**Six-axis desktop robot arm with two-finger gripper**

**Who needs it and why**
- University labs and training centres that run their own arms and pay for their repairs.
- They teach robotics and move small objects on a bench. Industrial arms are too heavy and dear for this.
- A mid-priced product: price matters, but so does a long working life.
- 1,500 a year.

**What it must do**
- Carry 1.5 kg between the fingers, with the arm stretched out level.
- Reach at least 550 mm from the shoulder axis to the tool face.
- Turn at least 270° about its base.
- Move every joint at 150°/s or more.
- Return to a taught point within ±0.2 mm.
- Open the gripper to 100 mm and grip with 40 N.
- Let users lead the arm by hand and record points at the arm itself.
- Accept users' own tools in place of the gripper.

**Where it stands**
- Indoors on a bench, protected to IP22.
- Four M5 bolts on a 70 mm square.
- The fixed base, sockets included, covers at most 110 by 90 mm of bench.
- 24 V supply, 120 W at most, and a CAN bus. No separate control box, and no loose cables along the arm.
- At most 4.7 kg with the gripper, so that one person can carry it.

**Safety and upkeep**
- When power fails, the arm may sink, but no faster than 30°/s.
- Switched off, it rests folded without a stand.
- A lab technician can exchange any joint's drive on a bench with hand tools.

**The maker**
- A precision machine shop that assembles by hand.
- Dies and moulds must pay for themselves at this volume.

# The design

**What the stretched arm asks of its joints**

1. **Link lengths.** I take 285 mm from shoulder to elbow, 250 mm to the wrist and 91 mm to the tool face, which makes 626 mm. At the required 550 mm the elbow is then still bent, so the arm can still move outward there.

2. **Load case.** The load sits 211 mm past the wrist axis, so 746 mm from the shoulder. It alone asks 1.5 × 9.81 × 0.746 = 11.0 N m. With the arm's own weight I estimate 25 N m at the shoulder (J2), 13 at the elbow (J3) and 4.3 at the wrist pitch (J5). The forearm roll (J4) also holds up to 4.3 when the wrist is bent sideways.

**A drive in every joint**

3. **Layout.** Motors in the base with belts would lighten the links, but belts through two folding joints need tensioning, and a repair would open the whole arm. I put a complete drive, 57 mm across, into each joint. There are two lengths, 60 mm for J1 to J3 and 47 mm for J4 to J6 and the gripper, whose cover has a skirt besides, so few spares cover the arm.

4. **Gearing.** All drives use one outer rotor motor of 0.46 N m. One planetary stage of 10:1 gives 0.46 × 10 × 0.96 = 4.4 N m, enough for the wrist but not the shoulder. J1 to J3 add a 7:1 stage in the same 108-tooth ring: 0.46 × 70 × 0.96² = 29.7 N m, with a 40 N m peak. Bought strain wave gears have less play, but they cost more and are harder to lead by hand.

5. **Speed.** J2 at 195°/s turns its motor at 2,275 rpm, or 238 rad/s. Wound in star, the motor would generate about 238 × 0.46 / 3.4 = 32 V, over the supply. In delta it is 238 × 0.46 / 5.9 = 19 V. J1 to J3 are therefore in delta. The wrist motors turn at only 375 rpm and stay in star.

6. **Bearings.** A crossed roller bearing, 35 × 46 × 5 mm, carries each output. At shoulder and elbow a 6802 ball bearing on a hollow stub supports the link's other side, so the long links aren't cantilevered.

**An arm that folds over itself**

7. **The bent upper arm.** The forearm's axis lies 22 mm off the elbow. With a straight upper arm, the folded forearm would run into the beam, as their half depths are at least 14 mm and 21 mm. I turn the beam 11° off the line between its joints. That puts the elbow 54 mm to the side and the folded axes about 76 mm apart.

8. **Two halves for each long link.** A tube is stiffer for its weight, but the link must close round a drive between two bearings, with the harness laid inside. Upper arm and forearm are each two die-cast A380 halves, with walls of 3 mm in the upper arm and 2.5 mm in the forearm. The upper arm's halves clamp a milled spine 8 mm thick. Its saddle holds J3 with six M3 screws, each taking 40 / (6 × 0.0285) = 234 N at peak.

9. **Rest without power.** Brakes would add length and mass to the drives. Instead every motor is shorted when the supply falls, which slows the arm, though too little at the wrist. Stretched forward, it sinks to the bench. Folded before it is switched off, it rests on a 5 mm pin at the shoulder and on the spine's nose at the elbow.

**Cables that turn with six joints**

10. **Harness.** Loose cables are ruled out, and the base needs no endless rotation, so slip rings aren't worth their cost. A flat four-core cable carries 24 V and CAN from drive to drive and winds as a clock spring at each joint. Hard stops at J1 and J4 lie 3° past the range, before the coil pulls tight.

11. **Electronics.** Each drive has its own driver board under the rear cover. Two encoders on it read rotor and output, so no homing run is needed. The main board stands behind the base's rear panel. Above 27.5 V it switches in an 8.2 ohm resistor on the foot plate, which takes 27.5² / 8.2 = 92 W of braking power.

**A gripper that opens 100 mm**

12. **Crank and rods.** A pinion with two racks gives a constant force, but its open teeth would need grease and cleaning beside the work. I use a crank of 30 mm radius and two 56 mm rods on shielded ball bearings. Leverage varies with the opening, so the controller scales the torque. It needs at most 2.5 N m for 40 N.

13. **Guide and grip.** Both fingers run on one 7 mm rail. At the fingertip 40 N acts 72 mm above the rail's middle and loads a carriage with 2.9 N m, against its rating of 4.8. Holding 1.5 kg by friction needs a coefficient of 14.7 / (2 × 40) = 0.18, which rubber pads should exceed.

14. **Tool change.** A flange stays on J6. The gripper comes off with four radial screws, and other tools use four M3 threads on a 35 mm circle. A lit button beside J6 records points.

**Making 1,500 a year**
- Base body and link halves: five casting dies. Milling these hollow shapes from block would take far longer. They need draft, and only seats, mating faces and holes are machined.
- Drive housings and covers: turned 6061, seven of each per arm.
- Planets: 30 per arm, hobbed and case-hardened. They are sorted by tooth thickness to suit their broached ring gears.
- Output carriers: turned 7075. Their planet pins pass through and also back up the link's screws.
- Shoulder plates, foot plate, rear panel and rods: laser cut, then drilled or reamed.
- Wrist bracket: milled 7075, because its upright is only 3.5 mm thick.
- Caps and fingers: moulded. Strips and pads: cut from sheet.
- Bought: motors, bearings, rail, connectors, pins and screws.

**Assembly and service**
1. Build and test the seven drives.
2. Screw J1 into the base, then fit the foot plate and rear panel.
3. Bolt the shoulder disc to J1 and set J2 on it between its two plates.
4. Screw the right upper arm half to J2, and J3 to its saddle.
5. On the bench, add the right forearm half and the wrist to J3, then close the left forearm half.
6. Lay this elbow in the right upper arm half and close the left one, laying the harness as it closes.
7. Fit caps and strips, then the gripper, and store the joint zeros.

For a repair, the strips peel off and the arm's caps pry off at a notch, while the wrist's two are screwed on. The link's screws are then free. The harness's spool is wider than the stub, so it must come out before a puller can draw the idler bearing off.

**Check against the brief**
The model that follows doesn't have the brakes at J4 and J5 or the gripper's spring yet. These, the buyer's answer on mass and the open points below hold up its release.
- 1.5 kg at full stretch: to be tested. J2 uses 25 of 29.7 N m, but J4 and J5 use 4.3 of 4.4, which leaves almost nothing. The longer drive there would load every joint behind it. The load on J4 and J5 has to be worked out again from weighed parts, with the gripper's spring; above 4.4 N m they need a stronger motor.
- Reach: met, 626 mm.
- Base turn: met, 308°.
- Speed: to be tested under load; planned at 180°/s or more.
- ±0.2 mm: missed when a point is approached from either side. About 6 minutes of gear play in each of J2, J3 and J5 moves the load up to (0.746 + 0.461 + 0.211) × 0.00175 = 2.5 mm. From one side only: to be tested. The controller therefore ends each move to a taught point from the same side, which costs a little time. A hand that leads the arm may leave the play on the other side, so these points are recorded and reached by the output encoders. Whether these encoders each repeat within 6 × 0.2 / 2.5 = 0.5 minutes is to be tested too.
- Gripper: met, 100 mm and 40 N.
- Leading by hand: to be tested through the 70:1 gears. Recording at the arm: met.
- Own tools: met.
- IP22: to be tested. It relies on overlapping covers and greased 0.3 mm gaps.
- Bench bolts: the 70 mm square is met, but the rear two take only plain cap heads without washers, which clear the base by 0.2 mm. The casting's tolerance and paint can use that up, so the base body needs a relief beside both heads. Base area: met, 99 by 80 mm.
- 24 V and CAN, no control box, no loose cables: met.
- 120 W: to be tested. The controllers hold the arm to 5 A, or 24 × 5 = 120 W, since the 6.3 A fuse allows more.
- Mass: missed. I estimate 5.2 kg against 4.7, the price of drives that hold the load at full reach. The brakes and the gripper's spring come on top. A question for the buyer: may the arm weigh this much, or should it carry less on lighter drives?
- Sinking: estimated at 20°/s for the shoulder, to be tested with the supply cut until the arm lies still, since the driver boards need some current to keep the motors shorted. The wrist misses: with less gearing, J5 sinks (4.3 / 10²) / (25 / 70²) = 8.4 times as fast, about 170°/s. J4 and J5 need brakes that close without power, each able to hold 4.3 / 10 = 0.43 N m at its motor. They add length and mass, and where they fit has still to be worked out. The gripper would drop its load, so a light spring must keep it shut. A brake that made it 7 mm longer would already take 14.7 × 0.007 = 0.1 N m, all that J4 and J5 have to spare. The spring's force has still to be worked out, since it depends on the pads' friction and the drive must open the fingers against it.
- Folded rest: missed at the wrist, which nothing keeps from drooping until J4 and J5 have their brakes. Two stops hold the shoulder and elbow, which is to be tested.
- Exchange of a drive: to be tested. The harness is bonded where it passes each joint, and this will be the slow step.
- Price: not costed. Whether the dies and moulds pay for themselves at 1,500 a year isn't shown either: toolmakers' prices have to be set against the cost of milling.
- Working life: not shown. Wear of the gears and bending of the clock springs have to be worked out, then proved in an endurance run.

design.py (build123d, millimetres) builds the pieces and their assembly, and ends with product, the parts list, where each made piece names the folder of its shop programs. Its other words: bodies: what moves as one, the first standing still; joins: how the copies of a body hold; joints: a tree, each at 0 in the pose drawn; stops: copies that meet at the end of a range; loops: pins that close a linkage; couples: gears, screws, belts and cables; cables: drawn only; order: each copy with the way it comes from, and how far; show: about six seconds of the product at work; stands: false if it is held, hung or bolted down; mounted: what a wall, door or bench holds; yearly: how many are made in a year; spec: the ratings, loads, sizes and flows of such a product; drives: what moves each axis; tools: tool points with their payload; tolerances: datums, sizes and fits that matter, by piece. Part 1 of 4:

FILE: design.py
import math
from collections import defaultdict, namedtuple
from functools import cache

from build123d import *


# ---- Axes and pose
SHOULDER_Z, UPPER_ARM, FOREARM, FOREARM_OFFSET, TOOL_FACE = 123, 285, 250, 22, 91
DOG_LEG = 11                                    # between the upper arm's beam and the line from J2 to J3
FOLDED_J2, FOLDED_J3 = 172.2, 167.2             # at zero: that line's elevation, and the forearm's turn from it
Q1, Q2, Q3, Q4, Q5, Q6, OPENING = 0, 35, -56.6, 2, 82, 2, 40
RANGES = {"J1": (-154, 154), "J2": (0, 195), "J3": (-175, 0), "J4": (-100, 112), "J5": (-75, Q5), "J6": (-100, 100)}
OVERRUN, REST_J2, REST_J3 = 3, -2, 1.5          # J1 and J4 meet a stop so far past their range; without power the arm rests folded at these angles
STROKE, GRIP, MOST_GRIP = 50, 40, 50            # of each finger; newtons

# ---- Fits and casting
PRESS, WIDE_PRESS, RING_FIT, SOFT_PRESS = 0.04, 0.08, 0.01, 0.1      # interference: up to 20 across, over that, on bearing rings, and on PTFE
SLIP, BOND, EDGE = 0.05, 0.04, 0.3
DOWEL_PLAY, PIN_POSITION = 0.02, 0.03           # of a dowel in the piece that slips over it; the zone that holds the axis of a pin's hole
DRAFT, BASE_DRAFT, STOCK, SEAM = 1.5, 0.6, 0.5, 0.1     # draft on the links and the column
PITCH = {2: 0.4, 2.5: 0.45, 3: 0.5, 4: 0.7, 5: 0.8, 12: 0.75}
CLEAR = {2: 2.2, 2.5: 2.7, 3: 3.4, 4: 4.5, 5: 5.5}

# ---- Drive: z = 0 at the housing's front face
BARREL_R, HOUSING_L, COVER_L, STAGE = 28.5, 40, 7, 13   # STAGE: what the second gear stage adds
SEAT_R, MOTOR_R, LIP_R, SEAL_R = 23.5, 23.6, 21.5, 19.5 # the lip runs 0.3 off the clamp ring: a gap seal, packed with grease
JOURNAL_R, BEARING_R, BEARING_W = 17.5, 23, 5           # for a crossed roller bearing RAU3505
LARGE_LIP, SMALL_LIP, RECESS_R, RECESS = 1, 3, 27.5, 2  # the small drives' bearing lies deeper, behind room for a clock spring
OUTPUT_Z, PILOT_R, PILOT_L, BOLT_R = 1, 5, 2, 13.5
CARRIER_R, CARRIER_Z = 19.2, -9.3
# Planets are sorted by tooth thickness and matched to their ring, whose spaces close by its shrink as it is pressed in: 6 minutes of play at the output
MODULE, SHIFT, BACKLASH, RING_TEETH = 0.4, 0.35, 0.01, 108
RingFit = namedtuple("RingFit", "press shrink")         # ring gear and seat are turned to IT7
LONG_RING, SHORT_RING = RingFit(WIDE_PRESS, 0.013), RingFit(0.1, 0.018)      # the short ring has no set screws: its fit alone holds it in a hot housing
Stage = namedtuple("Stage", "sun planet width")
FAST, SLOW = Stage(12, 48, 5), Stage(18, 45, 7)          # 10:1 and 7:1
GEAR_Z, PIN_D, NEEDLE_D, PIN_Z, WASHER_T = -9.6, 4, 7, 3.9, 0.2
RETAINER_R, RETAINER_BORE_R, RETAINER_T, STOP_EAR_R, STOP_EAR_HALF = 18, 8, 1.2, 20.6, 9
MID_R, MID_T, SPLINE_R, NOSE_R = 16.5, 3.7, 3.3, (4 - BOND / 2) / 2      # the second sun's nose, for a ball bearing 684
ADAPTER_Z, ADAPTER_T, HUB_R, HUB_BORE_R, PULLER_R, STOP_LUG_R, STOP_LUG_H = -16.5, 2.5, 8, 5, 21.9, (18.4, 20.8), 1.5
STATOR_R, STATOR_Z, STACK, END_TURNS = 20, -20.8, 15, 1.5
SLOTS, POLES, COIL_W, COIL_CORNER = 24, 28, 2.7, 1.2    # narrow poles, whose flux the thin yoke can carry; the stack is of insulated 0.2 electrical steel
AIR_GAP, YOKE_BORE_R, YOKE_R = 0.3, 21.8, 23
SEAT_684, SEAT_624, RING_W = (9 - RING_FIT) / 2, (13 - RING_FIT) / 2, 4      # for ball bearings 684 and 624
SHAFT_R, SHAFT_BORE, WEB_Z, WEB_T, ROTOR_HUB_R, SHAFT_END = (4 + RING_FIT / 2) / 2, 2.1, -37.7, 1, 4, -36
REAR_BEARING_Z, SHAFT_FLAT, ROTOR_NOSE_R, TRACK_R, TRACK_T = -30, 1.65, 3.3, 7.5, 1.5
WEB_BOSS_R, WEB_BOSS_H = 9, 1.4                         # the boss keeps the bell from tilting under the magnets' pull
SENSE_PIN_D, SENSE_Z, MAGNET_D, MAGNET_T = 1.5, -39, 5, 2                    # the magnet gives its encoder about 60 mT
SENSE_BUSH_BORE = SENSE_PIN_D + 2 * SLIP + SOFT_PRESS   # the PTFE bush's bore closes by its interference as it is pressed in
BOARD_R, DRIVER_T, BOARD_Z, POST_R, POST_W, POST_TIP_R, POST_ANGLES = 22, 1.2, -42.9, 19.5, 5, 14.5, (45, 135, 270)
OUTER_SOCKET, INNER_SOCKET, PHASE_SOCKET, BUTTON_SOCKET, SOCKET_REACH = 14.5, -14.5, 15.2, (6.5, 4.5), 4      # on the board, and from a socket's middle to its mouth
COVER_BORE_R, LEDGE_R, FLOOR_T, OPENING_R, SPIGOT_L = 22.3, 21.7, 1.5, 13, 0.8
WINDOW_W, WINDOW_L, BLIND_R, KEYHOLE_W, KEYHOLE_R, POCKET_CORNER = 15, 4.5, 23.8, 16, 24.5, 2.6
TIE_R, TIE_ANGLES = 25.5, (45, 135, 225, 315)
MOUNT_R, MOUNT_ANGLES = 26, range(10, 360, 60)
LOCK_Z, LOCK_ANGLES = -10, range(25, 360, 90)
BUS_R, BUS_D, CHANNEL_W, CHANNEL_R, BAY = 25.7, 3.3, 11, 27, 22
LARGE_L, SENSE_L = HOUSING_L + STAGE + COVER_L, OUTPUT_Z + PILOT_L - SENSE_Z
# The motor's N m, and what one stage passes on. J1 to J3 have it wired in delta for speed, where the bridge's 8 A set the peak
RATED, STAR_PEAK, DELTA_PEAK, MESH_EFFICIENCY = 0.46, 0.75, 0.62, 0.96

# ---- Base
FOOT_L, FOOT_W, FOOT_T, FOOT_FRONT, FOOT_CORNER = 95, 80, 4, 40, 4
FIXINGS = [(x, y) for x in (30, -40) for y in (35, -35)]           # four M5 on a 70 square
FOOT_SCREWS = [(33, 0), (0, 33), (0, -33), (-40, 26.5), (-40, -26.5)]
COLUMN_R, BASE_TOP, BASE_WALL, BULGE_R, BULGE_BLEND = 37, 86, 3, 30, 22
ARCH_Z, PANEL_T, PANEL_R, FRAME_T = 55.5, 2, 29, 4
PANEL_X = FOOT_FRONT - FOOT_L + PANEL_T
SLOT, SLOT_DEPTH, LINER_T, BASE_SLOT_X, ARM_SLOT_X = (10, 3.6), 9, 3.5, -31, 36.5       # the harness's ways through the castings
J1_Z, DECK_T, DECK_BORE_R, WELL_R = 76, 5, 21.9, 33.2               # the well holds J1's clock spring
HUB_LUG_R, HUB_LUG_HALF, HUB_LUG_CORNER, DECK_LUG_R = 21.6, 11, 0.8, 19.9       # J1's stop: a lug on the disc's hub, and one in the deck
PANEL_SCREWS = [(0, 80.5), (25, 56), (-25, 56), (25, 16), (-25, 16)]
SOCKET_Z, SOCKET_D, PORT_Z, PORT_W, PORT_H, LAMP_Y = 20.5, 15, 37.5, 16, 7, 16
HATCH_W, HATCH_Z = 42, (10, 74)
MAIN_W, MAIN_Z, MAIN_CORNER, BOARD_T, STANDOFF_L, STANDOFF_D = 38, (31, 71), 2, 1.6, 8, 4.2       # on self-clinching standoffs
MAIN_INLET, MAIN_SOCKET, MAIN_LAMP, BRAKE_SOCKET, INLET_PITCH, INLET_HOLE = (0, 33.5), (0, 48.5), (9.5, 35), (-12.5, 46), 3.2, 1.6
PORT_PINS = [(-4.5, 0, 2), (0.5, 0, 2), (4.8, 1, 1), (4.8, -1, 1)]  # x, y and hole, for an XT30 2+2: power pins 5 apart, signal pins 2
RESISTOR_AT, RESISTOR, RESISTOR_TAB, RESISTOR_LEG, RESISTOR_PITCH = (2, -14), (20.7, 15.8, 4.8), 5.3, 6, 10.2      # a TO-247 case on the foot plate
MAIN_SCREWS = [(y, z) for y in (15, -15) for z in (35, 66)]

# ---- Shoulder
DISC_R, DISC_Z, DISC_T, HORN_Z, DISC_HUB_R, DISC_SEAT_Z = 36.5, 87, 5, 100, 19.5, 83
PLATE_R, PLATE_T, PLATE_FOOT, PLATE_SCREW_X, PLATE_SCREW_Z, OUTPUT_CLEAR_R = 29, 5, 19, 15, 91.5, 20.5
PLATE_DOWEL_X, PLATE_DOWEL_Z, PLATE_DOWEL_OUT = 8, 91, 3            # they carry J2's torque into the disc
DRUM = LARGE_L / 2                                                  # J2 and J3 reach so far to each side
PLATE_PIN_Z, MARK_D, MARK_DEPTH = 90, 1.5, 0.5                      # the hole between a plate's screws; the zero marks of J1 and J4
STUB_R, STUB_BORE_R, IDLER_R, IDLER_W, RIBBON_Y, RIBBON_HOLE = 7.5, 5.5, 12, 5, 25, 8
SPOOL_R, SPOOL_H, SPOOL_NECK, SPOOL_WALL, SPOOL_SLIT = 9, 5.3, 9.5, 1.1, 8                # for the clock springs of J2 and J3
REST_PIN_D, REST_PIN_L, REST_PIN_OUT, REST_PIN_R, REST_PIN_AT, REST_RIB_W = 5, 10, 2.5, 24, 90, 6      # J2's rest

# ---- Upper arm: x along the beam from J2, y toward its front, z across
ELBOW = (UPPER_ARM * math.cos(math.radians(DOG_LEG)), UPPER_ARM * math.sin(math.radians(DOG_LEG)))
BEAM, BEVEL_Y, BEVEL_Z, ARM_WALL = 21, -7.5, 14.5, 3
CHEEK_R, CHEEK_Z, CAP_Z, CHEEK_RIM = 31.5, 46, 48.5, 2.2
KNEE_FRONT, KNEE_REAR, CHIN, HEEL, NECK_Z = (216, 21), (236, -21), (237, 43), (290, 17), 28
BLEND, UPPER_BLENDS = 3, [(147, -21, 15), (252, 8, 29), (258, -5, 22), (51, -20, 29), (231, 25, 28), (241, 45, 36), (282, 13, 36), (236, -20, 15)]      # and the creases that it rounds
RAMP_X, RAMP_L, CHEEK_CORNER, CHEEK_SLOPE = 205, 13, (235, 18), 10
FLARE_R, FORK_X, FORK_Z, SHOULDER_WEB = (43, 65), 34, 38, 3.5
ELBOW_Z, ELBOW_WEB, ELBOW_CLEAR_R, ELBOW_OPEN_R = 40.5, 2.5, 32, 22
CUP_R, CUP_BORE_R, CUP_FLOOR, IDLER_HUB_R, SHOULDER_IDLER_Z = 19, 16.6, 4, 15.5, 35.5
ARM_STRIP, STRIP_T = [(76, -1), (187, -1), (196, 16), (76, 16)], 0.8
ARM_SCREWS, ARM_DOWELS = [(88, 7.5), (135, 7.5), (180, 7.5), (247, 28)], [(111, 7.5), (206, 7.5)]
SPINE_Z, SPINE_W, ARM_SEAT_Z = 4, 18, 10.5
SADDLE_AT, SADDLE_SPREAD, SADDLE_T, SADDLE_Z, SADDLE_ROW, J3_CLOCK = -121, 18, 5.5, 15, 10, -141
CAP_WALL, CAP_BROW, CAP_FLANGE, CAP_CEILING, CAP_RING_R = 1.6, 47, 47.7, 46.1, (26.3, 24.5)
DISH_R, DISH, PEG_D, PEG_L = 20, 1, 3, 2.5
GATE_FLAT = 0.5                                                     # on a cap's skirt; it keeps the gate's vestige off the cheek
SHOULDER_HOOKS, ELBOW_HOOK_Y, NOTCH_W, PRY_Z = [(-24, 0), (32, 10), (32, -10)], 11, 5, 46.7
HOOK_HOLE, BARB, CATCH = 5, 0.35, 1.2                               # the barbs lie on chamfers CATCH deep

# ---- Forearm: x along it from J3, y toward the inside of the elbow, z across
FORE_ROOT, FORE_TIP, FORE_BEVEL, FORE_WALL = (54, 17, 22.6), (142, 14.3, 15.4), 6.7, 2.5      # x, half depth, half width
HEAD, HEAD_BLENDS = [(14.6, -32.2), (54, -39), (69, -22), (68, -6.5), (32.6, 10.6)], [(43, -36, 28), (58, -2, 26)]
HEAD_Z, HEAD_R, HEAD_CHEEK_Z, HEAD_CLEAR_R, ELBOW_IDLER_Z, IDLER_T = 40, (45, 63), 35, 31, 33.5, 3
CONE_X, FLANGE_X, FLANGE_T, TONGUE_X, TONGUE_R = (140, 157), 159, 7, 98, 9
FORE_STRIP = [(68, -6), (133, -4.3), (133, 4.3), (71, 6)]
FORE_SCREWS, FORE_SEAT_Z = [(79, 0), (104, SPINE_Z), (128, SPINE_Z)], 5      # x and the boss's face
FORE_DOWELS = [(62, SEAM), (116, SPINE_Z)]                          # they set the halves to each other, and the second the flange too

# ---- Wrist: the origin on J5, z along the forearm or the tool, x toward the inside of the bend
J4_Z = FLANGE_X + FLANGE_T + COVER_L + HOUSING_L - FOREARM
J5_Y, J6_Z, RUN = -21.5, TOOL_FACE - OUTPUT_Z, 0.4
COIL_WAY, GROOVE_W, BUSH_D = 21.5, 4, 5                             # where a clock spring leaves through its link
BRACKET_TOP, CRADLE_X, CRADLE_Z, UPRIGHT_T, UPRIGHT_FOOT = -31, 19, -25, 3.5, 17
SWELL_R, SWELL_L, SWELL_T = 15, 29.5, 1.2                           # thickens the upright's root, in the hollow of the rear cap
STOP_W, STOP_TOP, STOP_KNEE, STOP_SCREW_Y, STOP_SCREW_Z, STOP_NOTCH = 34, -19.5, -23, 10, -27.5, (10, 4)
WRIST_CHEEK_T, TAB_W, TAB_SCREWS, TAB_DOWELS, TAB_WAY = 6.6, 17, [(x, y) for x in (32, 39) for y in (11, -11)], [(35.5, 6), (35.5, -6)], 35.5
NECK_START, NECK_FLAT, NECK_BORE_R, NECK_HOLLOW_R, DRUM_GAP, BUTTON_Z = 21, 25.5, 11, 16.5, 0.8, 33.5
NECK_END, NECK_GRIP = J6_Z - HOUSING_L - COVER_L, 2.5
WRIST_CAP_R, WRIST_CAP_FLAT, WRIST_CAP_H, WRIST_CAP_CONE, WRIST_CAP_WALL = 29.5, 19, 3.4, 2, 1.2
CAP_SCREW, CAP_SCREW_Z, GUARD = (-5, 24), 1.8, (17, 12, 6.5)

# ---- Gripper: the same origin, z along the tool, y along the rail
TOOL_FLANGE_R, TOOL_FLANGE_Z, TOOL_SCREW_Z = 26.5, 97, 94.6
TOOL_COLLAR_Z, TOOL_BOLT_R, TOOL_DOWEL, TOOL_WAY_AT = 91.8, 17.5, (24, 20), 300      # the collar shuts J6's clock spring in
GRIPPER_Z = TOOL_FLANGE_Z + COVER_L + HOUSING_L
SKIRT_END, CUP_SEAT_Z = TOOL_COLLAR_Z - GRIPPER_Z, 2.2 - HOUSING_L - COVER_L      # in the drive's frame
RAIL_PLATE_Z, RAIL_PLATE_LIP, RAIL_PLATE_WING, RAIL_HALF, BLOCK_T, BLOCK_W, HORN_T = 137.5, 3.5, 6, 83, 6, 18, 2
LUG_X, LUG_W, RIB_START, WING_POCKET, WING_FLOOR = -38, 17, 24, [(4, 32), (21, 24), (9, 68), (4, 68)], 2.5
CRANK_R, CRANK_HUB_R, CRANK_Z, CRANK_T, ARM_W = 30, 19, 148, 3, 10
ROD_L, ROD_W, ROD_T, EYE_R, SEAT_623 = 56, 6, 4, 6.5, (10 - RING_FIT) / 2       # a ball bearing 623 in each eye
EAR, EAR_W, PIVOT_D, BOSS_R, BOSS_H = (-17, 31), 8, 3.1, 2.5, 0.5
RAIL_Z, RAIL_W, RAIL_H, RAIL_PITCH, CARRIAGE, CARRIAGE_TAP = 152.3, 7, 4.8, 15, (17, 30.8, 8), 2.5       # guide MGN7H: 4.8 N m in pitch, against 2.9 from 40 N at the tip
SLIDER_T, SLIDER_W, SLIDER_L = 4.5, 47, 25
FINGER_Z, FINGER_L, FINGER_TIP, FINGER_WALL, PAD_T = RAIL_Z + CARRIAGE[2] + SLIDER_T, 62, (9, 3.6), 3.5, 1
FINGER_SCREWS, FINGER_POCKET, FINGER_SOLE, FINGER_FLOOR, FINGER_DRAFT = (11, 19), 52, 4, 3.5, 0.6


def polar(r, degrees, about=(0, 0)):
    return about[0] + r * math.cos(math.radians(degrees)), about[1] + r * math.sin(math.radians(degrees))


def lean(height, degrees=DRAFT):
    return height * math.tan(math.radians(degrees))


def orbit(stage):
    return MODULE * (stage.sun + stage.planet) / 2


def ratio(stage):
    return 1 + RING_TEETH / stage.sun


def tip_r(teeth, shift=0, module=MODULE):
    return module * (teeth / 2 + 1 + shift)


def outline(points, radius=0, plane=Plane.XY, inset=0):
    """A polygon, drawn in by inset, with its corners rounded."""
    with BuildSketch() as sketch:
        Polygon(*points, align=None)
        if inset:
            offset(amount=-inset, kind=Kind.INTERSECTION)
        if radius:
            fillet(sketch.vertices(), radius)
    face = sketch.face()
    return plane * (face if face.normal_at().Z > 0 else -face)


def section(points):
    """The half section (r, z) of a round piece."""
    return outline(points, plane=Plane.XZ)


def ring(inner, outer, low, high, edge=0):
    """The half section of a plain ring or disc with broken outer edges."""
    rim = [(outer - edge, low), (outer, low + edge), (outer, high - edge), (outer - edge, high)] if edge else [(outer, low), (outer, high)]
    return [(inner, low), *rim, (inner, high)]


def slot(x=0, grown=0):
    with BuildSketch() as sketch:
        with Locations((x, 0)):
            SlotOverall(SLOT[0] + 2 * grown, SLOT[1] + 2 * grown, rotation=90)
    return sketch.face()


def sector(inner, outer, start, end):
    """A part of a flat ring, between two angles."""
    with BuildSketch() as sketch:
        Circle(outer)
        Circle(inner, mode=Mode.SUBTRACT)
        Polygon((0, 0), *(polar(2 * outer, start + (end - start) * k / 3) for k in range(4)), align=None, mode=Mode.INTERSECT)
    return sketch.face()


def facet(a, b, c, inset=0):
    """The plane through three points, facing up, sunk by inset."""
    normal = (Vector(b) - Vector(a)).cross(Vector(c) - Vector(a)).normalized()
    return Plane(a, z_dir=normal if normal.Z > 0 else -normal).offset(-inset)


def faceted(*planes):
    """All that lies under the planes."""
    with BuildPart() as block:
        Box(800, 300, 140)
        for plane in planes:
            split(bisect_by=plane, keep=Keep.BOTTOM)
    return block.part


# A hole: its mouth, its direction, the drill and its depth; then a thread, a countersink, a reamed size or a flat bottom.
Bore = namedtuple("Bore", "at along d depth tap thread sink ream flat", defaults=(0, 0, 0, 0, False))
UP, DOWN = (0, 0, 1), (0, 0, -1)


def tapped(at, along, size, length, through=False):
    drill = round(size - PITCH[size], 2 if size < 4 else 1)
    return Bore(at, along, drill, length + (4 if through else 2) * PITCH[size] + 0.3 * drill, size, length + 2 * PITCH[size] * through)


def passing(at, along, d, length, sink=0):
    return Bore(at, along, d, length + 0.3 * d + 0.5, sink=sink)


def reamed(at, along, d, length, lead=EDGE):
    return Bore(at, along, round(d - (0.2 if d < 13 else 0.5), 1), length + 0.3 * d + 1.5, sink=lead and round(d + 2 * lead, 1), ream=d)


def counterbore(at, along, d, depth):
    return Bore(at, along, d, depth, flat=True)


def drill(bores):
    """Cuts the holes out of the piece that is being built."""
    tools = []
    for b in bores:
        r = (b.ream or b.d) / 2
        wall = [(b.tap / 2, b.thread), (r, b.thread)] if b.tap else []
        top = b.tap / 2 or r
        mouth = [(b.sink / 2, 0), (top, b.sink / 2 - top)] if b.sink else []
        start = b.sink / 2 or top
        profile = [(0, -1), (start, -1), *mouth, *wall, (r, b.depth - 0.6 * r * (not b.flat)), (0, b.depth)]
        tools.append(Plane(b.at, z_dir=b.along) * Solid.revolve(section(profile), 360, Axis.Z))
    add(tools, mode=Mode.SUBTRACT)


def tooth_spaces(teeth, shift, module, inner, outer, thin, steps=2):
    """Points on each flank of an involute wheel, tooth by tooth; the first tooth lies on +x."""
    pitch, angle = module * teeth / 2, math.radians(20)
    base, involute = pitch * math.cos(angle), lambda a: math.tan(a) - a
    at_pitch = (module * (math.pi / 2 + 2 * shift * math.tan(angle)) - thin) / (2 * pitch)
    half = lambda r: math.degrees(at_pitch + involute(angle) - involute(math.acos(min(base / r, 1))))
    radii = [inner + (outer - inner) * k / steps for k in range(steps + 1)]
    return [([polar(r, 360 * k / teeth - half(r)) for r in radii], [polar(r, 360 * k / teeth + half(r)) for r in radii[::-1]]) for k in range(teeth)]


def toothed(flanks):
    edges = []
    for (rise, fall), (following, _) in zip(flanks, flanks[1:] + flanks[:1]):
        edges += [Edge.make_three_point_arc(*rise), Edge.make_line(rise[-1], fall[0]), Edge.make_three_point_arc(*fall),
                  Edge.make_line(fall[-1], following[0])]
    return Face(Wire(edges))


def wheel(teeth, shift=0, module=MODULE, z=0):
    """The outline of a spur gear."""
    top = tip_r(teeth, shift, module)
    return Pos(0, 0, z) * toothed(tooth_spaces(teeth, shift, module, top - 2.25 * module, top, BACKLASH))


def ring_flanks(fit, steps=2):
    """The involute spaces that the broach leaves in the ring gear."""
    root = tip_r(RING_TEETH, 0.25 - SHIFT)
    return tooth_spaces(RING_TEETH, -SHIFT, MODULE, root - 2.25 * MODULE, root, -BACKLASH - fit.shrink, steps)


def output_holes(face, length, stage, seat=0):
    """What a link needs to sit on a drive's output: six M3, three dowels and the pilot. Blind floors shut the output planets' pins in."""
    bolts = [polar(BOLT_R, a) for a in range(30, 360, 60)]
    z, along = (face + length, DOWN) if seat else (face, UP)
    pin = passing(None, UP, PIN_D + 0.1, length if stage is FAST else PIN_Z - OUTPUT_Z - EDGE, sink=PIN_D + 0.7)
    return [*(counterbore((*p, z), along, 6, seat) for p in bolts if seat), *(passing((*p, z), along, CLEAR[3], length) for p in bolts),
            *(pin._replace(at=(*polar(orbit(stage), a), face)) for a in (0, 120, 240)), reamed((0, 0, face), UP, 2 * PILOT_R, length)]


def zero_mark(radius, low, high):
    """A groove in a round rim, on -x."""
    return Solid.make_cylinder(MARK_D / 2, high - low, Plane((MARK_DEPTH - MARK_D / 2 - radius, 0, low)))


# ======== The drives

def housing_profile(kind):
    """Ring gear and stator adapter are pressed into one seat; behind it the bore is relieved."""
    stage, lip = (STAGE, LARGE_LIP) if kind == "large" else (0, SMALL_LIP)
    end, seat, race, step = -HOUSING_L - stage, ADAPTER_Z - ADAPTER_T - stage, BEARING_R - RING_FIT / 2, -lip - BEARING_W
    front = [(RECESS_R, 0), (RECESS_R, -RECESS), (SEAL_R, -RECESS)] if kind == "small" else [(SEAL_R, 0)]
    return [*front, (SEAL_R, EDGE - lip), (LIP_R, -lip), (race, -lip), (race, step + SEAT_R - race), (SEAT_R, step), (SEAT_R, seat),
            (MOTOR_R, seat - 0.5), (MOTOR_R, end + EDGE), (MOTOR_R + EDGE, end),
            (BARREL_R - EDGE, end), (BARREL_R, end + EDGE), (BARREL_R, -EDGE), (BARREL_R - EDGE, 0)]


def saddle_holes():
    """Angle and z, on the large housing, of the elbow saddle's six screws."""
    return [(J3_CLOCK - SADDLE_AT + k * SADDLE_SPREAD, -DRUM + row) for k in (-1, 0, 1) for row in (SADDLE_ROW, -SADDLE_ROW)]


def housing_holes(kind):
    end = -HOUSING_L - STAGE * (kind == "large")
    if kind == "gripper":
        return [b for a in TIE_ANGLES for b in (tapped((*polar(MOUNT_R, a), 0), DOWN, 3, 6.5), tapped((*polar(TIE_R, a), end), UP, 2, 8.5))]
    ties = [tapped((*polar(TIE_R, a), end), UP, 2.5, 8.5) for a in TIE_ANGLES]
    if kind == "small":
        return ties + [passing((BUS_R, 0, z), along, BUS_D, HOUSING_L / 2) for z, along in ((-RECESS, DOWN), (end, UP))]
    radial = [*((a, LOCK_Z) for a in LOCK_ANGLES), *saddle_holes()]
    return [*ties, *(tapped((*polar(MOUNT_R, a), 0), DOWN, 3, 6.5) for a in MOUNT_ANGLES),
            *(tapped((*polar(BARREL_R, a), z), (*polar(-1, a), 0), 3, BARREL_R - SEAT_R, True) for a, z in radial)]


def housing(kind):
    stage = STAGE * (kind == "large")
    with BuildPart() as part:
        revolve(section(housing_profile(kind)), Axis.Z)
        with BuildSketch(Plane.XY.offset(ADAPTER_Z - ADAPTER_T - stage)):       # a channel for the phase leads; the small drives have two wide ones, for lightness
            for angle in {"large": (90,), "small": (90, 270), "gripper": (90, 0)}[kind]:
                spread = 2 if stage else BAY
                SlotArc(Edge.make_circle(CHANNEL_R - CHANNEL_W / 2, start_angle=angle - spread, end_angle=angle + spread), CHANNEL_W)
        extrude(amount=-HOUSING_L, mode=Mode.SUBTRACT)
        drill(housing_holes(kind))
    return part.part


def make_small_housing():
    return housing("small")


def make_large_housing():
    return housing("large")


def make_gripper_housing():
    return housing("gripper")


def cover_profile(skirt=False):
    front, rear, spigot = -HOUSING_L, -HOUSING_L - COVER_L, MOTOR_R - SLIP / 2
    end, top = SKIRT_END if skirt else rear, front + SPIGOT_L
    back = [(TOOL_FLANGE_R, rear), (TOOL_FLANGE_R, end + EDGE), (TOOL_FLANGE_R + EDGE, end)] if skirt else []
    return [(COVER_BORE_R, top), (COVER_BORE_R, BOARD_Z), (OPENING_R, BOARD_Z), (OPENING_R, rear), *back, (BARREL_R - EDGE, end),
            (BARREL_R, end + EDGE),
            (BARREL_R, front - EDGE), (BARREL_R - EDGE, front), (spigot, front), (spigot, top - EDGE), (spigot - EDGE, top)]


def cover_holes(skirt=False):
    rear = -HOUSING_L - COVER_L
    posts = [tapped((*polar(POST_R, a), BOARD_Z), DOWN, 2, BOARD_Z - rear, True) for a in POST_ANGLES]
    if not skirt:
        return posts + [passing((*polar(TIE_R, a), -HOUSING_L), DOWN, CLEAR[2.5], COVER_L) for a in TIE_ANGLES]
    return [*posts, *(passing((*polar(TIE_R, a), -HOUSING_L), DOWN, CLEAR[2], COVER_L - 2) for a in TIE_ANGLES),
            *(counterbore((*polar(TIE_R, a), SKIRT_END), UP, 4, CUP_SEAT_Z - SKIRT_END) for a in TIE_ANGLES),
            Bore((*polar(*TOOL_DOWEL), rear), UP, 2.1, 3.2),
            *(passing((*polar(BARREL_R, a), TOOL_SCREW_Z - GRIPPER_Z), (*polar(-1, a), 0), CLEAR[2], 2, sink=4.5) for a in range(0, 360, 90))]


def notch(inner, outer, angle, width):
    """A milled pocket along a radius."""
    return Rot(0, 0, angle) * outline([(inner, -width / 2), (outer, -width / 2), (outer, width / 2), (inner, width / 2)], POCKET_CORNER)


def cover(blind, skirt=False):
    """The drive's rear cover. Three posts carry the driver board and take its heat; the motor is plugged in through the keyhole.
    The window on +x passes the bus; the others, by angle and width, are blind and keep drips out."""
    rear, beyond = -HOUSING_L - COVER_L, BARREL_R + 5
    with BuildPart() as part:
        revolve(section(cover_profile(skirt)), Axis.Z)
        with BuildSketch(Plane.XY.offset(BOARD_Z)):
            Circle(LEDGE_R)
            for angle in POST_ANGLES:
                with Locations(polar((POST_TIP_R + beyond) / 2, angle)):
                    SlotOverall(beyond - POST_TIP_R, POST_W, rotation=angle, mode=Mode.SUBTRACT)
            offset(amount=-POCKET_CORNER)
            offset(amount=POCKET_CORNER)
        extrude(amount=rear + FLOOR_T - BOARD_Z, mode=Mode.SUBTRACT)
        with BuildSketch(Plane.XY.offset(rear + FLOOR_T)):       # the ways of the phase leads and of the bus
            add(notch(0, CHANNEL_R - 0.2, 90, KEYHOLE_W))
            if not skirt:
                add(notch(0, BUS_R, 0, WINDOW_W))
        extrude(amount=COVER_L, mode=Mode.SUBTRACT)
        extrude(Pos(0, 0, rear) * notch(0, KEYHOLE_R, 90, KEYHOLE_W), amount=FLOOR_T, mode=Mode.SUBTRACT)
        with BuildSketch(Plane.XY.offset(-HOUSING_L - WINDOW_L)):
            add([notch(BLIND_R, beyond, angle, width) for angle, width in blind] + [notch(0, beyond, 0, WINDOW_W)] * (not skirt))
        extrude(amount=COVER_L, mode=Mode.SUBTRACT)
        drill(cover_holes(skirt))
    return part.part


def make_small_cover():
    return cover([(180, WINDOW_W)])


# J2's rest pin goes through the rear plate; its tail stands in this seat, which backs it under a blow
REST_PIN_SEAT = counterbore((*polar(REST_PIN_R, -REST_PIN_AT), -HOUSING_L - COVER_L), UP, REST_PIN_D + 0.1, REST_PIN_L - REST_PIN_OUT - PLATE_T + EDGE)


def make_large_cover():
    with BuildPart() as part:
        add(cover([]))
        drill([REST_PIN_SEAT])
    return part.part


def make_gripper_cup():
    return cover([(180, 12), (270, 8)], skirt=True)


def carrier_profile(stage):
    pilot, bore, top = PILOT_R - SLIP / 4, SENSE_PIN_D / 2 + 0.025, OUTPUT_Z + PILOT_L
    seat = [(bore, CARRIER_Z + 4.4), (3.6, CARRIER_Z + 4.4), (3.6, CARRIER_Z + 4), (SEAT_684, CARRIER_Z + RING_W), (SEAT_684, CARRIER_Z + EDGE),
            (SEAT_684 + EDGE, CARRIER_Z)] if stage is SLOW else [(bore, CARRIER_Z)]
    journal, shoulder = JOURNAL_R + RING_FIT / 2, -(LARGE_LIP if stage is SLOW else SMALL_LIP) - BEARING_W
    return [(bore, top), *seat, (CARRIER_R, CARRIER_Z), (CARRIER_R, shoulder), (journal, shoulder), (journal, OUTPUT_Z - EDGE),
            (journal - EDGE, OUTPUT_Z), (pilot, OUTPUT_Z), (pilot, top - EDGE), (pilot - EDGE, top)]


def pin_holes(stage, z, length, lead=EDGE):
    return [reamed((*polar(orbit(stage), a), z), DOWN, PIN_D - 0.02, length, lead) for a in (0, 120, 240)]


def carrier_holes(stage):
    length = OUTPUT_Z - CARRIER_Z
    return pin_holes(stage, OUTPUT_Z, length) + [tapped((*polar(BOLT_R, a), OUTPUT_Z), DOWN, 3, length, True) for a in range(30, 360, 60)]


def turned(profile, holes=()):
    with BuildPart() as part:
        revolve(section(profile), Axis.Z)
        if holes:
            drill(holes)
    return part.part


def make_small_carrier():
    return turned(carrier_profile(FAST), carrier_holes(FAST))


def make_large_carrier():
    return turned(carrier_profile(SLOW), carrier_holes(SLOW))


MID_Z = CARRIER_Z - STAGE
MID_PROFILE = ring(SPLINE_R, MID_R, MID_Z, MID_Z + MID_T, EDGE)
MID_HOLES = pin_holes(FAST, MID_Z + MID_T, MID_T)
RETAINER_HOLES = {stage: pin_holes(stage, RETAINER_T, RETAINER_T, EDGE / 2) for stage in (FAST, SLOW)}


def clamp_profile(lip):
    """It reaches from the bearing's inner ring to the output's face, so the link's six screws hold it there."""
    return ring(JOURNAL_R + (RING_FIT - WIDE_PRESS) / 2, CARRIER_R, 0, lip + OUTPUT_Z, 0.2)


def make_clamp_ring():
    return turned(clamp_profile(LARGE_LIP))


def make_wide_clamp_ring():
    return turned(clamp_profile(SMALL_LIP))


def spline_teeth():
    """The second sun's own teeth drive as a spline. They move in hardening, so it has play, which retaining compound fills."""
    flanks = tooth_spaces(SLOW.sun, SHIFT, MODULE, SPLINE_R, tip_r(SLOW.sun, SHIFT) + BOND, BACKLASH - 2 * BOND)
    return [p for rise, fall in flanks for p in (*rise, *fall)]


def make_mid_carrier():
    with BuildPart() as part:
        revolve(section(ring(0, MID_R, MID_Z, MID_Z + MID_T, EDGE)), Axis.Z)
        extrude(outline(spline_teeth()), amount=MID_Z - 1, mode=Mode.SUBTRACT)
        drill(MID_HOLES)
    return part.part


def make_retainer(stage):
    """Ties the three pins together behind the planets, flush with their ends. Both stages share its blank, whose ear is the stop of J4 and J6.
    Its holes are reamed through its own carrier's, and the two stay a marked pair."""
    with BuildPart() as part:
        with BuildSketch() as plan:
            Circle(RETAINER_R)
            add(sector(RETAINER_R - 1, STOP_EAR_R, -STOP_EAR_HALF, STOP_EAR_HALF))
            fillet([v for v in plan.vertices() if abs(v.Y) > 1], 0.4)
            Circle(RETAINER_BORE_R, mode=Mode.SUBTRACT)
        extrude(amount=RETAINER_T)
        drill(RETAINER_HOLES[stage])
    return part.part


def planet_bore(stage):
    """A race for needles in the output planets. The fast ones have a bonded ball bearing of clearance MC5, tight on its pin only."""
    if stage is SLOW:
        return [(NEEDLE_D / 2, stage.width), (NEEDLE_D / 2, 0)]
    seat = SEAT_684 + (RING_FIT + BOND / 2) / 2
    return [(seat + EDGE, stage.width), (seat, stage.width - EDGE), (seat, stage.width - RING_W), (3.75, stage.width - RING_W), (3.75, 0)]


def planet(stage):
    with BuildPart() as part:
        extrude(wheel(stage.planet, -SHIFT), amount=stage.width, dir=UP)
        revolve(section([(0, stage.width), *planet_bore(stage), (0, 0)]), Axis.Z, mode=Mode.SUBTRACT)
    return part.part


def make_planet():
    return planet(FAST)


def make_output_planet():
    return planet(SLOW)


def ring_gear_span(stage):
    return ADAPTER_Z - stage, -(LARGE_LIP if stage else SMALL_LIP) - BEARING_W


def ring_gear(stage, fit):
    low, high = ring_gear_span(stage)
    with BuildPart() as part:
        revolve(section(ring(0, SEAT_R + fit.press / 2, low, high, EDGE)), Axis.Z)
        extrude(toothed(ring_flanks(fit)), amount=1 - low, dir=DOWN, mode=Mode.SUBTRACT)
    return part.part


def make_short_ring_gear():
    return ring_gear(0, SHORT_RING)


def make_long_ring_gear():
    return ring_gear(STAGE, LONG_RING)


def sun_lead(stage):
    """The chamfer by which a sun's teeth find the planets."""
    tips = tip_r(stage.sun, SHIFT)
    return [(tips, GEAR_Z - 0.5), (tips - 0.5, GEAR_Z)]


def sun_teeth(stage, low):
    with BuildPart() as part:
        extrude(wheel(stage.sun, SHIFT, z=low), amount=GEAR_Z - low, dir=UP)
        (r, z), top = sun_lead(stage)
        revolve(section([(r + 1, z - 1), top, (r + 1, GEAR_Z)]), Axis.Z, mode=Mode.SUBTRACT)
    return part.part


def make_sun_shaft():
    """The first sun, cut on the rotor's shaft; hollow for the sense pin."""
    with BuildPart() as part:
        add(sun_teeth(FAST, ADAPTER_Z))
        revolve(section([(0, ADAPTER_Z), (0, SHAFT_END), (SHAFT_R - EDGE, SHAFT_END), (SHAFT_R, SHAFT_END + EDGE), (SHAFT_R, ADAPTER_Z)]), Axis.Z)
        Hole(SHAFT_BORE / 2, -SHAFT_END)
        with BuildSketch(Plane.XY.offset(SHAFT_END)):       # the flat that the rotor drives by
            with Locations((SHAFT_FLAT + 1, 0)):
                Rectangle(2, 2 * SHAFT_R)
        extrude(amount=REAR_BEARING_Z - SHAFT_END, mode=Mode.SUBTRACT)
    return part.part


SECOND_SUN_NOSE = [(SHAFT_BORE / 2, CARRIER_Z + RING_W), (SHAFT_BORE / 2, GEAR_Z), (2.7, GEAR_Z), (2.7, CARRIER_Z), (NOSE_R, CARRIER_Z),
                   (NOSE_R, CARRIER_Z + RING_W - EDGE), (NOSE_R - EDGE, CARRIER_Z + RING_W)]


def make_second_sun():
    """Its nose slides into the bearing in the output carrier, where no anvil could back a press fit; retaining compound holds it."""
    with BuildPart() as part:
        add(sun_teeth(SLOW, MID_Z))
        revolve(section(SECOND_SUN_NOSE), Axis.Z)
        Hole(SHAFT_BORE / 2, -MID_Z)
    return part.part


HUB_END, TRACK_Z, ADAPTER_R = STATOR_Z - STACK, WEB_Z - WEB_T - TRACK_T, SEAT_R + WIDE_PRESS / 2
ADAPTER_PROFILE = [(SEAT_624 + EDGE, ADAPTER_Z), (SEAT_624, ADAPTER_Z - EDGE), (SEAT_624, ADAPTER_Z - 5), (SEAT_684 + EDGE, ADAPTER_Z - 5),
                   (SEAT_684, ADAPTER_Z - 5 - EDGE),
                   (SEAT_684, REAR_BEARING_Z), (3.7, REAR_BEARING_Z), (3.7, REAR_BEARING_Z - 1), (HUB_BORE_R, REAR_BEARING_Z - 1),
                   (HUB_BORE_R, HUB_END), (HUB_R - EDGE, HUB_END), (HUB_R - BOND / 2, HUB_END + EDGE), (HUB_R - BOND / 2, STATOR_Z),
                   (HUB_R + 2, STATOR_Z), (HUB_R + 2, ADAPTER_Z - ADAPTER_T),
                   (ADAPTER_R, ADAPTER_Z - ADAPTER_T), (ADAPTER_R, ADAPTER_Z - EDGE), (ADAPTER_R - EDGE, ADAPTER_Z)]
WRIST_CLOCK = 90        # of the housings of J4 and J6
LUG_ANGLES = (RANGES["J4"][1] + OVERRUN + STOP_EAR_HALF - WRIST_CLOCK, RANGES["J4"][0] - OVERRUN - STOP_EAR_HALF - WRIST_CLOCK + 360)
# The press's ram clocks the adapter by these two threads, and a puller draws it out by them
ADAPTER_HOLES = [tapped((*polar(PULLER_R, sum(LUG_ANGLES) / 2 + a), ADAPTER_Z), DOWN, 2, ADAPTER_T, True) for a in (90, -90)]
WEB_BORE_R, WEB_FLAT, MAGNET_ROOM_R = SHAFT_R + BOND / 4, SHAFT_FLAT + BOND / 2, MAGNET_D / 2 + 0.4
WEB_PROFILE = [(SHAFT_FLAT, REAR_BEARING_Z), (SHAFT_FLAT, SHAFT_END), (MAGNET_ROOM_R, SHAFT_END), (MAGNET_ROOM_R, TRACK_Z + EDGE),
               (MAGNET_ROOM_R + EDGE, TRACK_Z), (ROTOR_HUB_R, TRACK_Z), (ROTOR_HUB_R, WEB_Z - WEB_T), (YOKE_BORE_R - BOND / 2, WEB_Z - WEB_T),
               (YOKE_BORE_R - BOND / 2, WEB_Z), (WEB_BOSS_R, WEB_Z), (WEB_BOSS_R, WEB_Z + WEB_BOSS_H),
               (HUB_BORE_R - 0.5, WEB_Z + WEB_BOSS_H), (HUB_BORE_R - 0.5, REAR_BEARING_Z - 1.5),
               (ROTOR_NOSE_R, REAR_BEARING_Z - 1.5), (ROTOR_NOSE_R, REAR_BEARING_Z)]
WEB_HOLES = [passing((*polar(14.5, a), WEB_Z), DOWN, 10, WEB_T) for a in range(0, 360, 60)]


def make_stator_adapter():
    """Closes the gearbox, and carries the bonded stator outside and the rotor's two bearings inside. It is pressed in by its rim, before the rotor."""
    return turned(ADAPTER_PROFILE, ADAPTER_HOLES)


def make_stop_adapter():
    """For J4 and J6: the retainer's ear meets the ends of its lug."""
    with BuildPart() as part:
        add(make_stator_adapter())
        extrude(Pos(0, 0, ADAPTER_Z) * sector(*STOP_LUG_R, *LUG_ANGLES), amount=STOP_LUG_H, dir=UP)
    return part.part


def make_rotor_web():
    with BuildPart() as part:
        revolve(section(WEB_PROFILE), Axis.Z)
        with BuildSketch():
            Circle(WEB_BORE_R)
            with Locations((WEB_FLAT + 1, 0)):
                Rectangle(2, 2 * SHAFT_R, mode=Mode.SUBTRACT)
        extrude(amount=SHAFT_END, mode=Mode.SUBTRACT)
        drill(WEB_HOLES)
    return part.part


def make_driver_board():
    with BuildPart() as part:
        with BuildSketch():
            Circle(BOARD_R)
            with Locations(*(polar(POST_R, a) for a in POST_ANGLES)):
                Circle(CLEAR[2] / 2, mode=Mode.SUBTRACT)
        extrude(amount=DRIVER_T)
    return part.part


def make_stator():
    with BuildPart() as part:
        with BuildSketch(Plane.XY.offset(HUB_END)):
            Circle(STATOR_R)
            Circle(STATOR_R - 1.2, mode=Mode.SUBTRACT)
            with PolarLocations(STATOR_R, SLOTS, 180 / SLOTS):
                Rectangle(4, 1.6, mode=Mode.SUBTRACT)
            Circle(HUB_R + 3.5)
            Circle(HUB_R, mode=Mode.SUBTRACT)
        extrude(amount=STACK)
        with BuildSketch(Plane.YZ.offset(HUB_R + 3)) as coil:
            with Locations((0, STATOR_Z - STACK / 2)):
                RectangleRounded(COIL_W, STACK + 2 * END_TURNS, COIL_CORNER)
        wound = extrude(coil.sketch, amount=STATOR_R - HUB_R - 3.9, mode=Mode.PRIVATE)
        with PolarLocations(0, SLOTS):
            add(wound)
    return part.part


def make_rotor():
    with BuildPart() as part:
        with BuildSketch(Plane.XY.offset(HUB_END)):
            Circle(YOKE_BORE_R)
            Circle(STATOR_R + AIR_GAP, mode=Mode.SUBTRACT)
            with PolarLocations(YOKE_BORE_R, POLES):
                Rectangle(6, 1.5, mode=Mode.SUBTRACT)
        extrude(amount=STACK)
        revolve(section(ring(YOKE_BORE_R, YOKE_R, WEB_Z - WEB_T, STATOR_Z)), Axis.Z)
    return part.part


def make_tube(bore, outside, length, edge=0):
    """A bought ring, roller, pin or magnet, from z = 0 up."""
    return turned(ring(bore / 2, outside / 2, 0, length, edge))


def make_inner_ring(bore, outside, width):
    return make_tube(bore, bore + 0.32 * (outside - bore), width)


def make_outer_ring(bore, outside, width):
    race, land = (bore + 0.32 * (outside - bore)) / 2 + 0.03, (outside - 0.3 * (outside - bore)) / 2
    return turned([(land, 0), (outside / 2, 0), (outside / 2, width), (land, width), (land, width - 0.3), (race, width - 0.3), (race, 0.3),
                   (land, 0.3)])


def make_screw(standard, size, length):
    """A screw with a hexagon socket; the origin is where its head bears."""
    r, tip, key = size / 2, 0.12 * size, {2: 1.5, 2.5: 2, 3: 2.5, 4: 3}[size]
    cap, button = {2: 1.9, 2.5: 2.25, 3: 2.75, 4: 3.5}[size], 0.95 * size
    head, top, key = {"ISO4762": ([(r, 0), (cap, 0), (cap, 0.9 * size), (0.9 * cap, size)], size, key),
                      "ISO7380": ([(r, 0), (button, 0), (button, 0.08 * size), (0.9 * button, 0.22 * size), (0.4 * size, 0.55 * size)], 0.55 * size,
                                  key - 0.5),
                      "ISO10642": ([(r, -0.62 * size), (1.12 * size, 0)], 0, key - 0.4),
                      "ISO4026": ([(r, 0)], 0, size / 2)}[standard]
    with BuildPart() as part:
        revolve(section([(0, -length), (r - tip, -length), (r, tip - length), *head, (0, top)]), Axis.Z)
        with BuildSketch(Plane.XY.offset(top)):
            RegularPolygon(key / 2, 6, major_radius=False)
        extrude(amount=-0.42 * size, mode=Mode.SUBTRACT)
    return part.part


# ======== Base and shoulder

FOOT_HOLES = [*(passing((x, y, 0), UP, CLEAR[3], FOOT_T, sink=6.9) for x, y in FOOT_SCREWS), tapped((*RESISTOR_AT, 0), UP, 3, FOOT_T, True)]


def make_foot_plate():
    with BuildPart() as part:
        with BuildSketch():
            with Locations((FOOT_FRONT - FOOT_L / 2, 0)):
                RectangleRounded(FOOT_L, FOOT_W, FOOT_CORNER)
            with Locations(*FIXINGS):
                Circle(CLEAR[5] / 2, mode=Mode.SUBTRACT)
        extrude(amount=FOOT_T)
        drill(FOOT_HOLES)
    return part.part


def arch(radius, low, plane, spread=0):
    """A round-topped outline that stands on z = low and widens downward by spread."""
    with BuildSketch() as sketch:
        with BuildLine():
            Polyline((-radius, ARCH_Z), (-radius - spread, low), (radius + spread, low), (radius, ARCH_Z))
            ThreePointArc((radius, ARCH_Z), (0, ARCH_Z + radius), (-radius, ARCH_Z))
        make_face()
    return plane * sketch.face()


@cache
def base_form(wall=0):
    """The column, blended into its arched bulge; with wall, the room inside."""
    low, high, side = -20, BASE_TOP + 40, math.tan(math.radians(BASE_DRAFT))
    foot, rear = COLUMN_R - wall + side * (FOOT_T - low), PANEL_X - 20
    with BuildPart() as part:
        with Locations((0, 0, low)):
            Cone(foot, foot - side * (high - low), high - low, align=(Align.CENTER, Align.CENTER, Align.MIN))
        extrude(arch(BULGE_R - wall, low, Plane.YZ.offset(rear), side * (ARCH_Z - low)), amount=-rear, dir=(1, 0, 0))
        fillet([e for e in part.edges().filter_by(GeomType.BSPLINE) + part.edges().filter_by(GeomType.HYPERBOLA) if e.center().X < -10],
               BULGE_BLEND + wall)
        split(bisect_by=Plane.XY.offset(FOOT_T - STOCK - wall))
        split(bisect_by=Plane.XY.offset(BASE_TOP - wall), keep=Keep.BOTTOM)
        split(bisect_by=Plane((PANEL_X + (FRAME_T if wall else 0), 0, 0), z_dir=(1, 0, -side * bool(wall))))
    return part.part

@cache
def base_room():
    with BuildPart() as part:
        add(base_form(BASE_WALL))
        seat = J1_Z - STOCK
        revolve(section([(0, seat), (BARREL_R - STOCK - 0.1, seat), (BARREL_R - STOCK, seat - 2), (COLUMN_R - 1.5, seat - 2),
                         (COLUMN_R - 1, BASE_TOP + 1), (0, BASE_TOP + 1)]), Axis.Z, mode=Mode.SUBTRACT)
        for x, y in FOOT_SCREWS:        # ribs for the foot's screws
            angle = math.degrees(math.atan2(y, max(x, 0)))
            with BuildSketch(Plane.XY.offset(FOOT_T - 4)):
                with Locations(polar(3, angle, (x, y))):
                    SlotOverall(12, 6, rotation=angle)
            extrude(amount=BASE_TOP, taper=-BASE_DRAFT, mode=Mode.SUBTRACT)
    return part.part


def base_hatch():
    """The opening behind the connector panel."""
    low, high = HATCH_Z
    with BuildPart() as part:
        with BuildSketch(Plane.YZ.offset(PANEL_X - 1)):
            with Locations((0, (low + high) / 2)):
                RectangleRounded(HATCH_W, high - low, 6)
        extrude(amount=FRAME_T + 2, taper=3)
    return part.part


def harness_slot(x, top):
    return sunk(slot(x), top - SLOT_DEPTH, SLOT_DEPTH + 0.5, 1)


@cache
def base_casting():
    deck = J1_Z + DECK_T
    lug = 180 - RANGES["J1"][1] - OVERRUN - HUB_LUG_HALF
    with BuildPart() as part:
        add(base_form())
        add([base_room(), base_hatch()], mode=Mode.SUBTRACT)
        revolve(section([(0, deck), (WELL_R, deck), (WELL_R + 0.4, BASE_TOP + 1), (0, BASE_TOP + 1)]), Axis.Z, mode=Mode.SUBTRACT)
        with BuildSketch() as bore:       # round the shoulder disc's hub, with the lug that stops it
            Circle(DECK_BORE_R)
            add(sector(DECK_LUG_R, WELL_R, -lug, lug), mode=Mode.SUBTRACT)
            fillet([v for v in bore.vertices() if abs(v.Y) > 1], 0.5)
        add([sunk(bore.face(), J1_Z - 1, DECK_T + 1.5, DRAFT), harness_slot(BASE_SLOT_X, deck)], mode=Mode.SUBTRACT)
    return part.part


BASE_HOLES = [*(tapped((x, y, FOOT_T), UP, 3, 7.5) for x, y in FOOT_SCREWS),
              *(tapped((PANEL_X, y, z), (1, 0, 0), 2.5, FRAME_T + 1, True) for y, z in PANEL_SCREWS),
              *(passing((*polar(MOUNT_R, 180 + a), J1_Z + DECK_T), DOWN, CLEAR[3], DECK_T, sink=6.9) for a in MOUNT_ANGLES)]


def make_base_body():
    with BuildPart() as part:
        add(base_casting())
        split(bisect_by=Plane.XY.offset(FOOT_T))
        revolve(section(ring(0, BARREL_R + SLIP / 2, J1_Z - 4, J1_Z)), Axis.Z, mode=Mode.SUBTRACT)       # J1's seat
        drill(BASE_HOLES)
    return part.part


# The panel lies flat: x is the robot's y, y its z, and z points into the base.
PANEL_HOLES = [*(passing((y, z, 0), UP, CLEAR[2.5], PANEL_T, sink=5.7) for y, z in PANEL_SCREWS),
               *(passing((y, z, 0), UP, STANDOFF_D, PANEL_T) for y, z in MAIN_SCREWS)]


def make_connector_panel():
    with BuildPart() as part:
        extrude(arch(PANEL_R, FOOT_T + 0.3, Plane.XY), amount=PANEL_T, dir=UP)
        with BuildSketch():
            with Locations((0, SOCKET_Z)):
                Circle(SOCKET_D / 2 + 0.1)
            with Locations((0, PORT_Z)):
                SlotOverall(PORT_W, PORT_H)
            with Locations((LAMP_Y, SOCKET_Z)):
                Circle(1.55)
        extrude(amount=PANEL_T, mode=Mode.SUBTRACT)
        drill(PANEL_HOLES)
    return part.part


def make_main_board():
    low, high = MAIN_Z
    with BuildPart() as part:
        with BuildSketch():
            with Locations((0, (low + high) / 2)):
                RectangleRounded(MAIN_W, high - low, MAIN_CORNER)
            with Locations(*MAIN_SCREWS):
                Circle(CLEAR[2.5] / 2, mode=Mode.SUBTRACT)
            with Locations(MAIN_INLET), GridLocations(INLET_PITCH, 0, 4, 1):
                Circle(INLET_HOLE / 2, mode=Mode.SUBTRACT)
            for x, y, hole in PORT_PINS:
                with Locations((x, PORT_Z + y)):
                    Circle(hole / 2, mode=Mode.SUBTRACT)
        extrude(amount=BOARD_T)
    return part.part


DISC_PROFILE = [(0, HORN_Z), (0, J1_Z + OUTPUT_Z), (DISC_HUB_R, J1_Z + OUTPUT_Z), (DISC_HUB_R, DISC_Z), (DISC_R - EDGE, DISC_Z),
                (DISC_R, DISC_Z + EDGE), (DISC_R, HORN_Z)]
DISC_HOLES = [*output_holes(J1_Z + OUTPUT_Z, HORN_Z - J1_Z - OUTPUT_Z, SLOW, HORN_Z - DISC_SEAT_Z),
              passing((0, RIBBON_Y, HORN_Z), DOWN, RIBBON_HOLE, HORN_Z - DISC_Z),
              *(tapped((x, side * DRUM, PLATE_SCREW_Z), (0, -side, 0), 3, 8) for x in (PLATE_SCREW_X, -PLATE_SCREW_X) for side in (1, -1)),
              *(reamed((x, side * DRUM, PLATE_DOWEL_Z), (0, -side, 0), 4, 7) for x in (PLATE_DOWEL_X, -PLATE_DOWEL_X) for side in (1, -1))]


def make_shoulder_disc():
    """Sits on J1's output; J2 lies in its cradle."""
    top = DISC_Z + DISC_T
    with BuildPart() as part:
        revolve(section(DISC_PROFILE), Axis.Z)
        with BuildSketch(Plane.XZ) as side:
            Polygon((-45, J1_Z), (45, J1_Z), (45, top), (28, top), (22, HORN_Z), (-22, HORN_Z), (-28, top), (-45, top), align=None)
            fillet([v for v in side.vertices() if abs(abs(v.X) - 28) < 0.01], 5.5)
            with Locations((0, SHOULDER_Z)):
                Circle(BARREL_R + SLIP, mode=Mode.SUBTRACT)
        extrude(amount=DRUM, both=True, mode=Mode.INTERSECT)
        with BuildSketch(Plane.XY.offset(J1_Z + OUTPUT_Z)) as lug:       # J1's stop; it stays under the clock spring
            Circle(DISC_HUB_R)
            add(sector(DISC_HUB_R - 1, HUB_LUG_R, 180 - HUB_LUG_HALF, 180 + HUB_LUG_HALF))
            corners = lug.vertices().filter_by(lambda v: abs(v.Y) > 1).group_by(Axis.X)
            fillet(corners[0], EDGE)
            fillet(corners[1], HUB_LUG_CORNER)
        extrude(amount=DECK_T - OUTPUT_Z)
        add(zero_mark(DISC_R, DISC_Z, top), mode=Mode.SUBTRACT)
        drill(DISC_HOLES)
    return part.part


# The shoulder's plates lie in J2's frame: x points down.
PLATE_FEET = [(SHOULDER_Z - PLATE_SCREW_Z, y) for y in (PLATE_SCREW_X, -PLATE_SCREW_X)]
PLATE_DOWELS = [(SHOULDER_Z - PLATE_DOWEL_Z, y) for y in (PLATE_DOWEL_X, -PLATE_DOWEL_X)]
PLATE_FOOT_HOLES = [*(b for p in PLATE_FEET for b in (counterbore((*p, PLATE_T), DOWN, 6, 3), passing((*p, 0), UP, CLEAR[3], PLATE_T))),
                    *(Bore((*p, 0), UP, 3.9, PLATE_DOWEL_OUT + 1, sink=4 + 2 * EDGE, ream=4 + DOWEL_PLAY, flat=True) for p in PLATE_DOWELS),
                    passing((SHOULDER_Z - PLATE_PIN_Z, 0, 0), UP, 2, PLATE_T)]
FRONT_PLATE_RIM_HOLES = [passing((*polar(MOUNT_R, a), PLATE_T), DOWN, 3.2, PLATE_T) for a in MOUNT_ANGLES]
FRONT_PLATE_HOLES = FRONT_PLATE_RIM_HOLES + PLATE_FOOT_HOLES
REAR_PLATE_HOLES = [*(b for a in TIE_ANGLES for p in [polar(TIE_R, a)]
                      for b in (counterbore((*p, PLATE_T), DOWN, 4.9, 2.7), passing((*p, 0), UP, CLEAR[2.5], PLATE_T))),
                    *PLATE_FOOT_HOLES, reamed((0, 0, 0), UP, 20, PLATE_T, lead=0),
                    reamed((*polar(REST_PIN_R, REST_PIN_AT), PLATE_T), DOWN, REST_PIN_D, PLATE_T)]


def shoulder_plate(holes, bore=0):
    with BuildPart() as part:
        with BuildSketch() as sketch:
            Circle(PLATE_R)
            Rectangle(SHOULDER_Z - DISC_Z, 2 * PLATE_FOOT, align=(Align.MIN, Align.CENTER))
            fillet([v for v in sketch.vertices() if 10 < v.X < PLATE_R], 6)
            if bore:
                Circle(bore, mode=Mode.SUBTRACT)
        extrude(amount=PLATE_T)
        drill(holes)
    return part.part


def make_shoulder_front_plate():
    return shoulder_plate(FRONT_PLATE_HOLES, OUTPUT_CLEAR_R)


def make_shoulder_rear_plate():
    return shoulder_plate(REAR_PLATE_HOLES)


def idler_profile(bearing_z, body):
    """A hollow stub for the harness, with a spigot for the drive's cover; z = 0 on that cover.
    The bearing slides onto it as the link closes, and a medium retaining compound, which a puller breaks, keeps its ring from creeping."""
    seat, spigot, journal = bearing_z - DRUM, OPENING_R - SLIP / 2, STUB_R - BOND / 4
    return [(STUB_BORE_R + 0.5, seat + IDLER_W), (STUB_BORE_R, seat + IDLER_W - 0.5), (STUB_BORE_R, -0.7), (STUB_BORE_R + 0.5, -1.2),
            (spigot - EDGE, -1.2), (spigot, -1.2 + EDGE), (spigot, 0),
            *body, (STUB_R + 1.2, body[-1][1]), (STUB_R + 1.2, seat), (journal, seat), (journal, seat + IDLER_W - EDGE),
            (STUB_R - EDGE, seat + IDLER_W)]


SHOULDER_STUB_PROFILE = idler_profile(SHOULDER_IDLER_Z, [(10 + PRESS / 2, 0), (10 + PRESS / 2, PLATE_T - EDGE), (10 - EDGE, PLATE_T)])
ELBOW_IDLER_PROFILE = idler_profile(ELBOW_IDLER_Z, [(BARREL_R, 0), (BARREL_R, IDLER_T - 0.1)])
ELBOW_IDLER_HOLES = [b for a in TIE_ANGLES for p in [(*polar(TIE_R, a), IDLER_T - 0.1)]
                     for b in (counterbore(p, DOWN, 5, 1.4), passing(p, DOWN, CLEAR[2.5], IDLER_T))]


def make_shoulder_stub():
    return turned(SHOULDER_STUB_PROFILE)


def make_elbow_idler():
    return turned(ELBOW_IDLER_PROFILE, ELBOW_IDLER_HOLES)
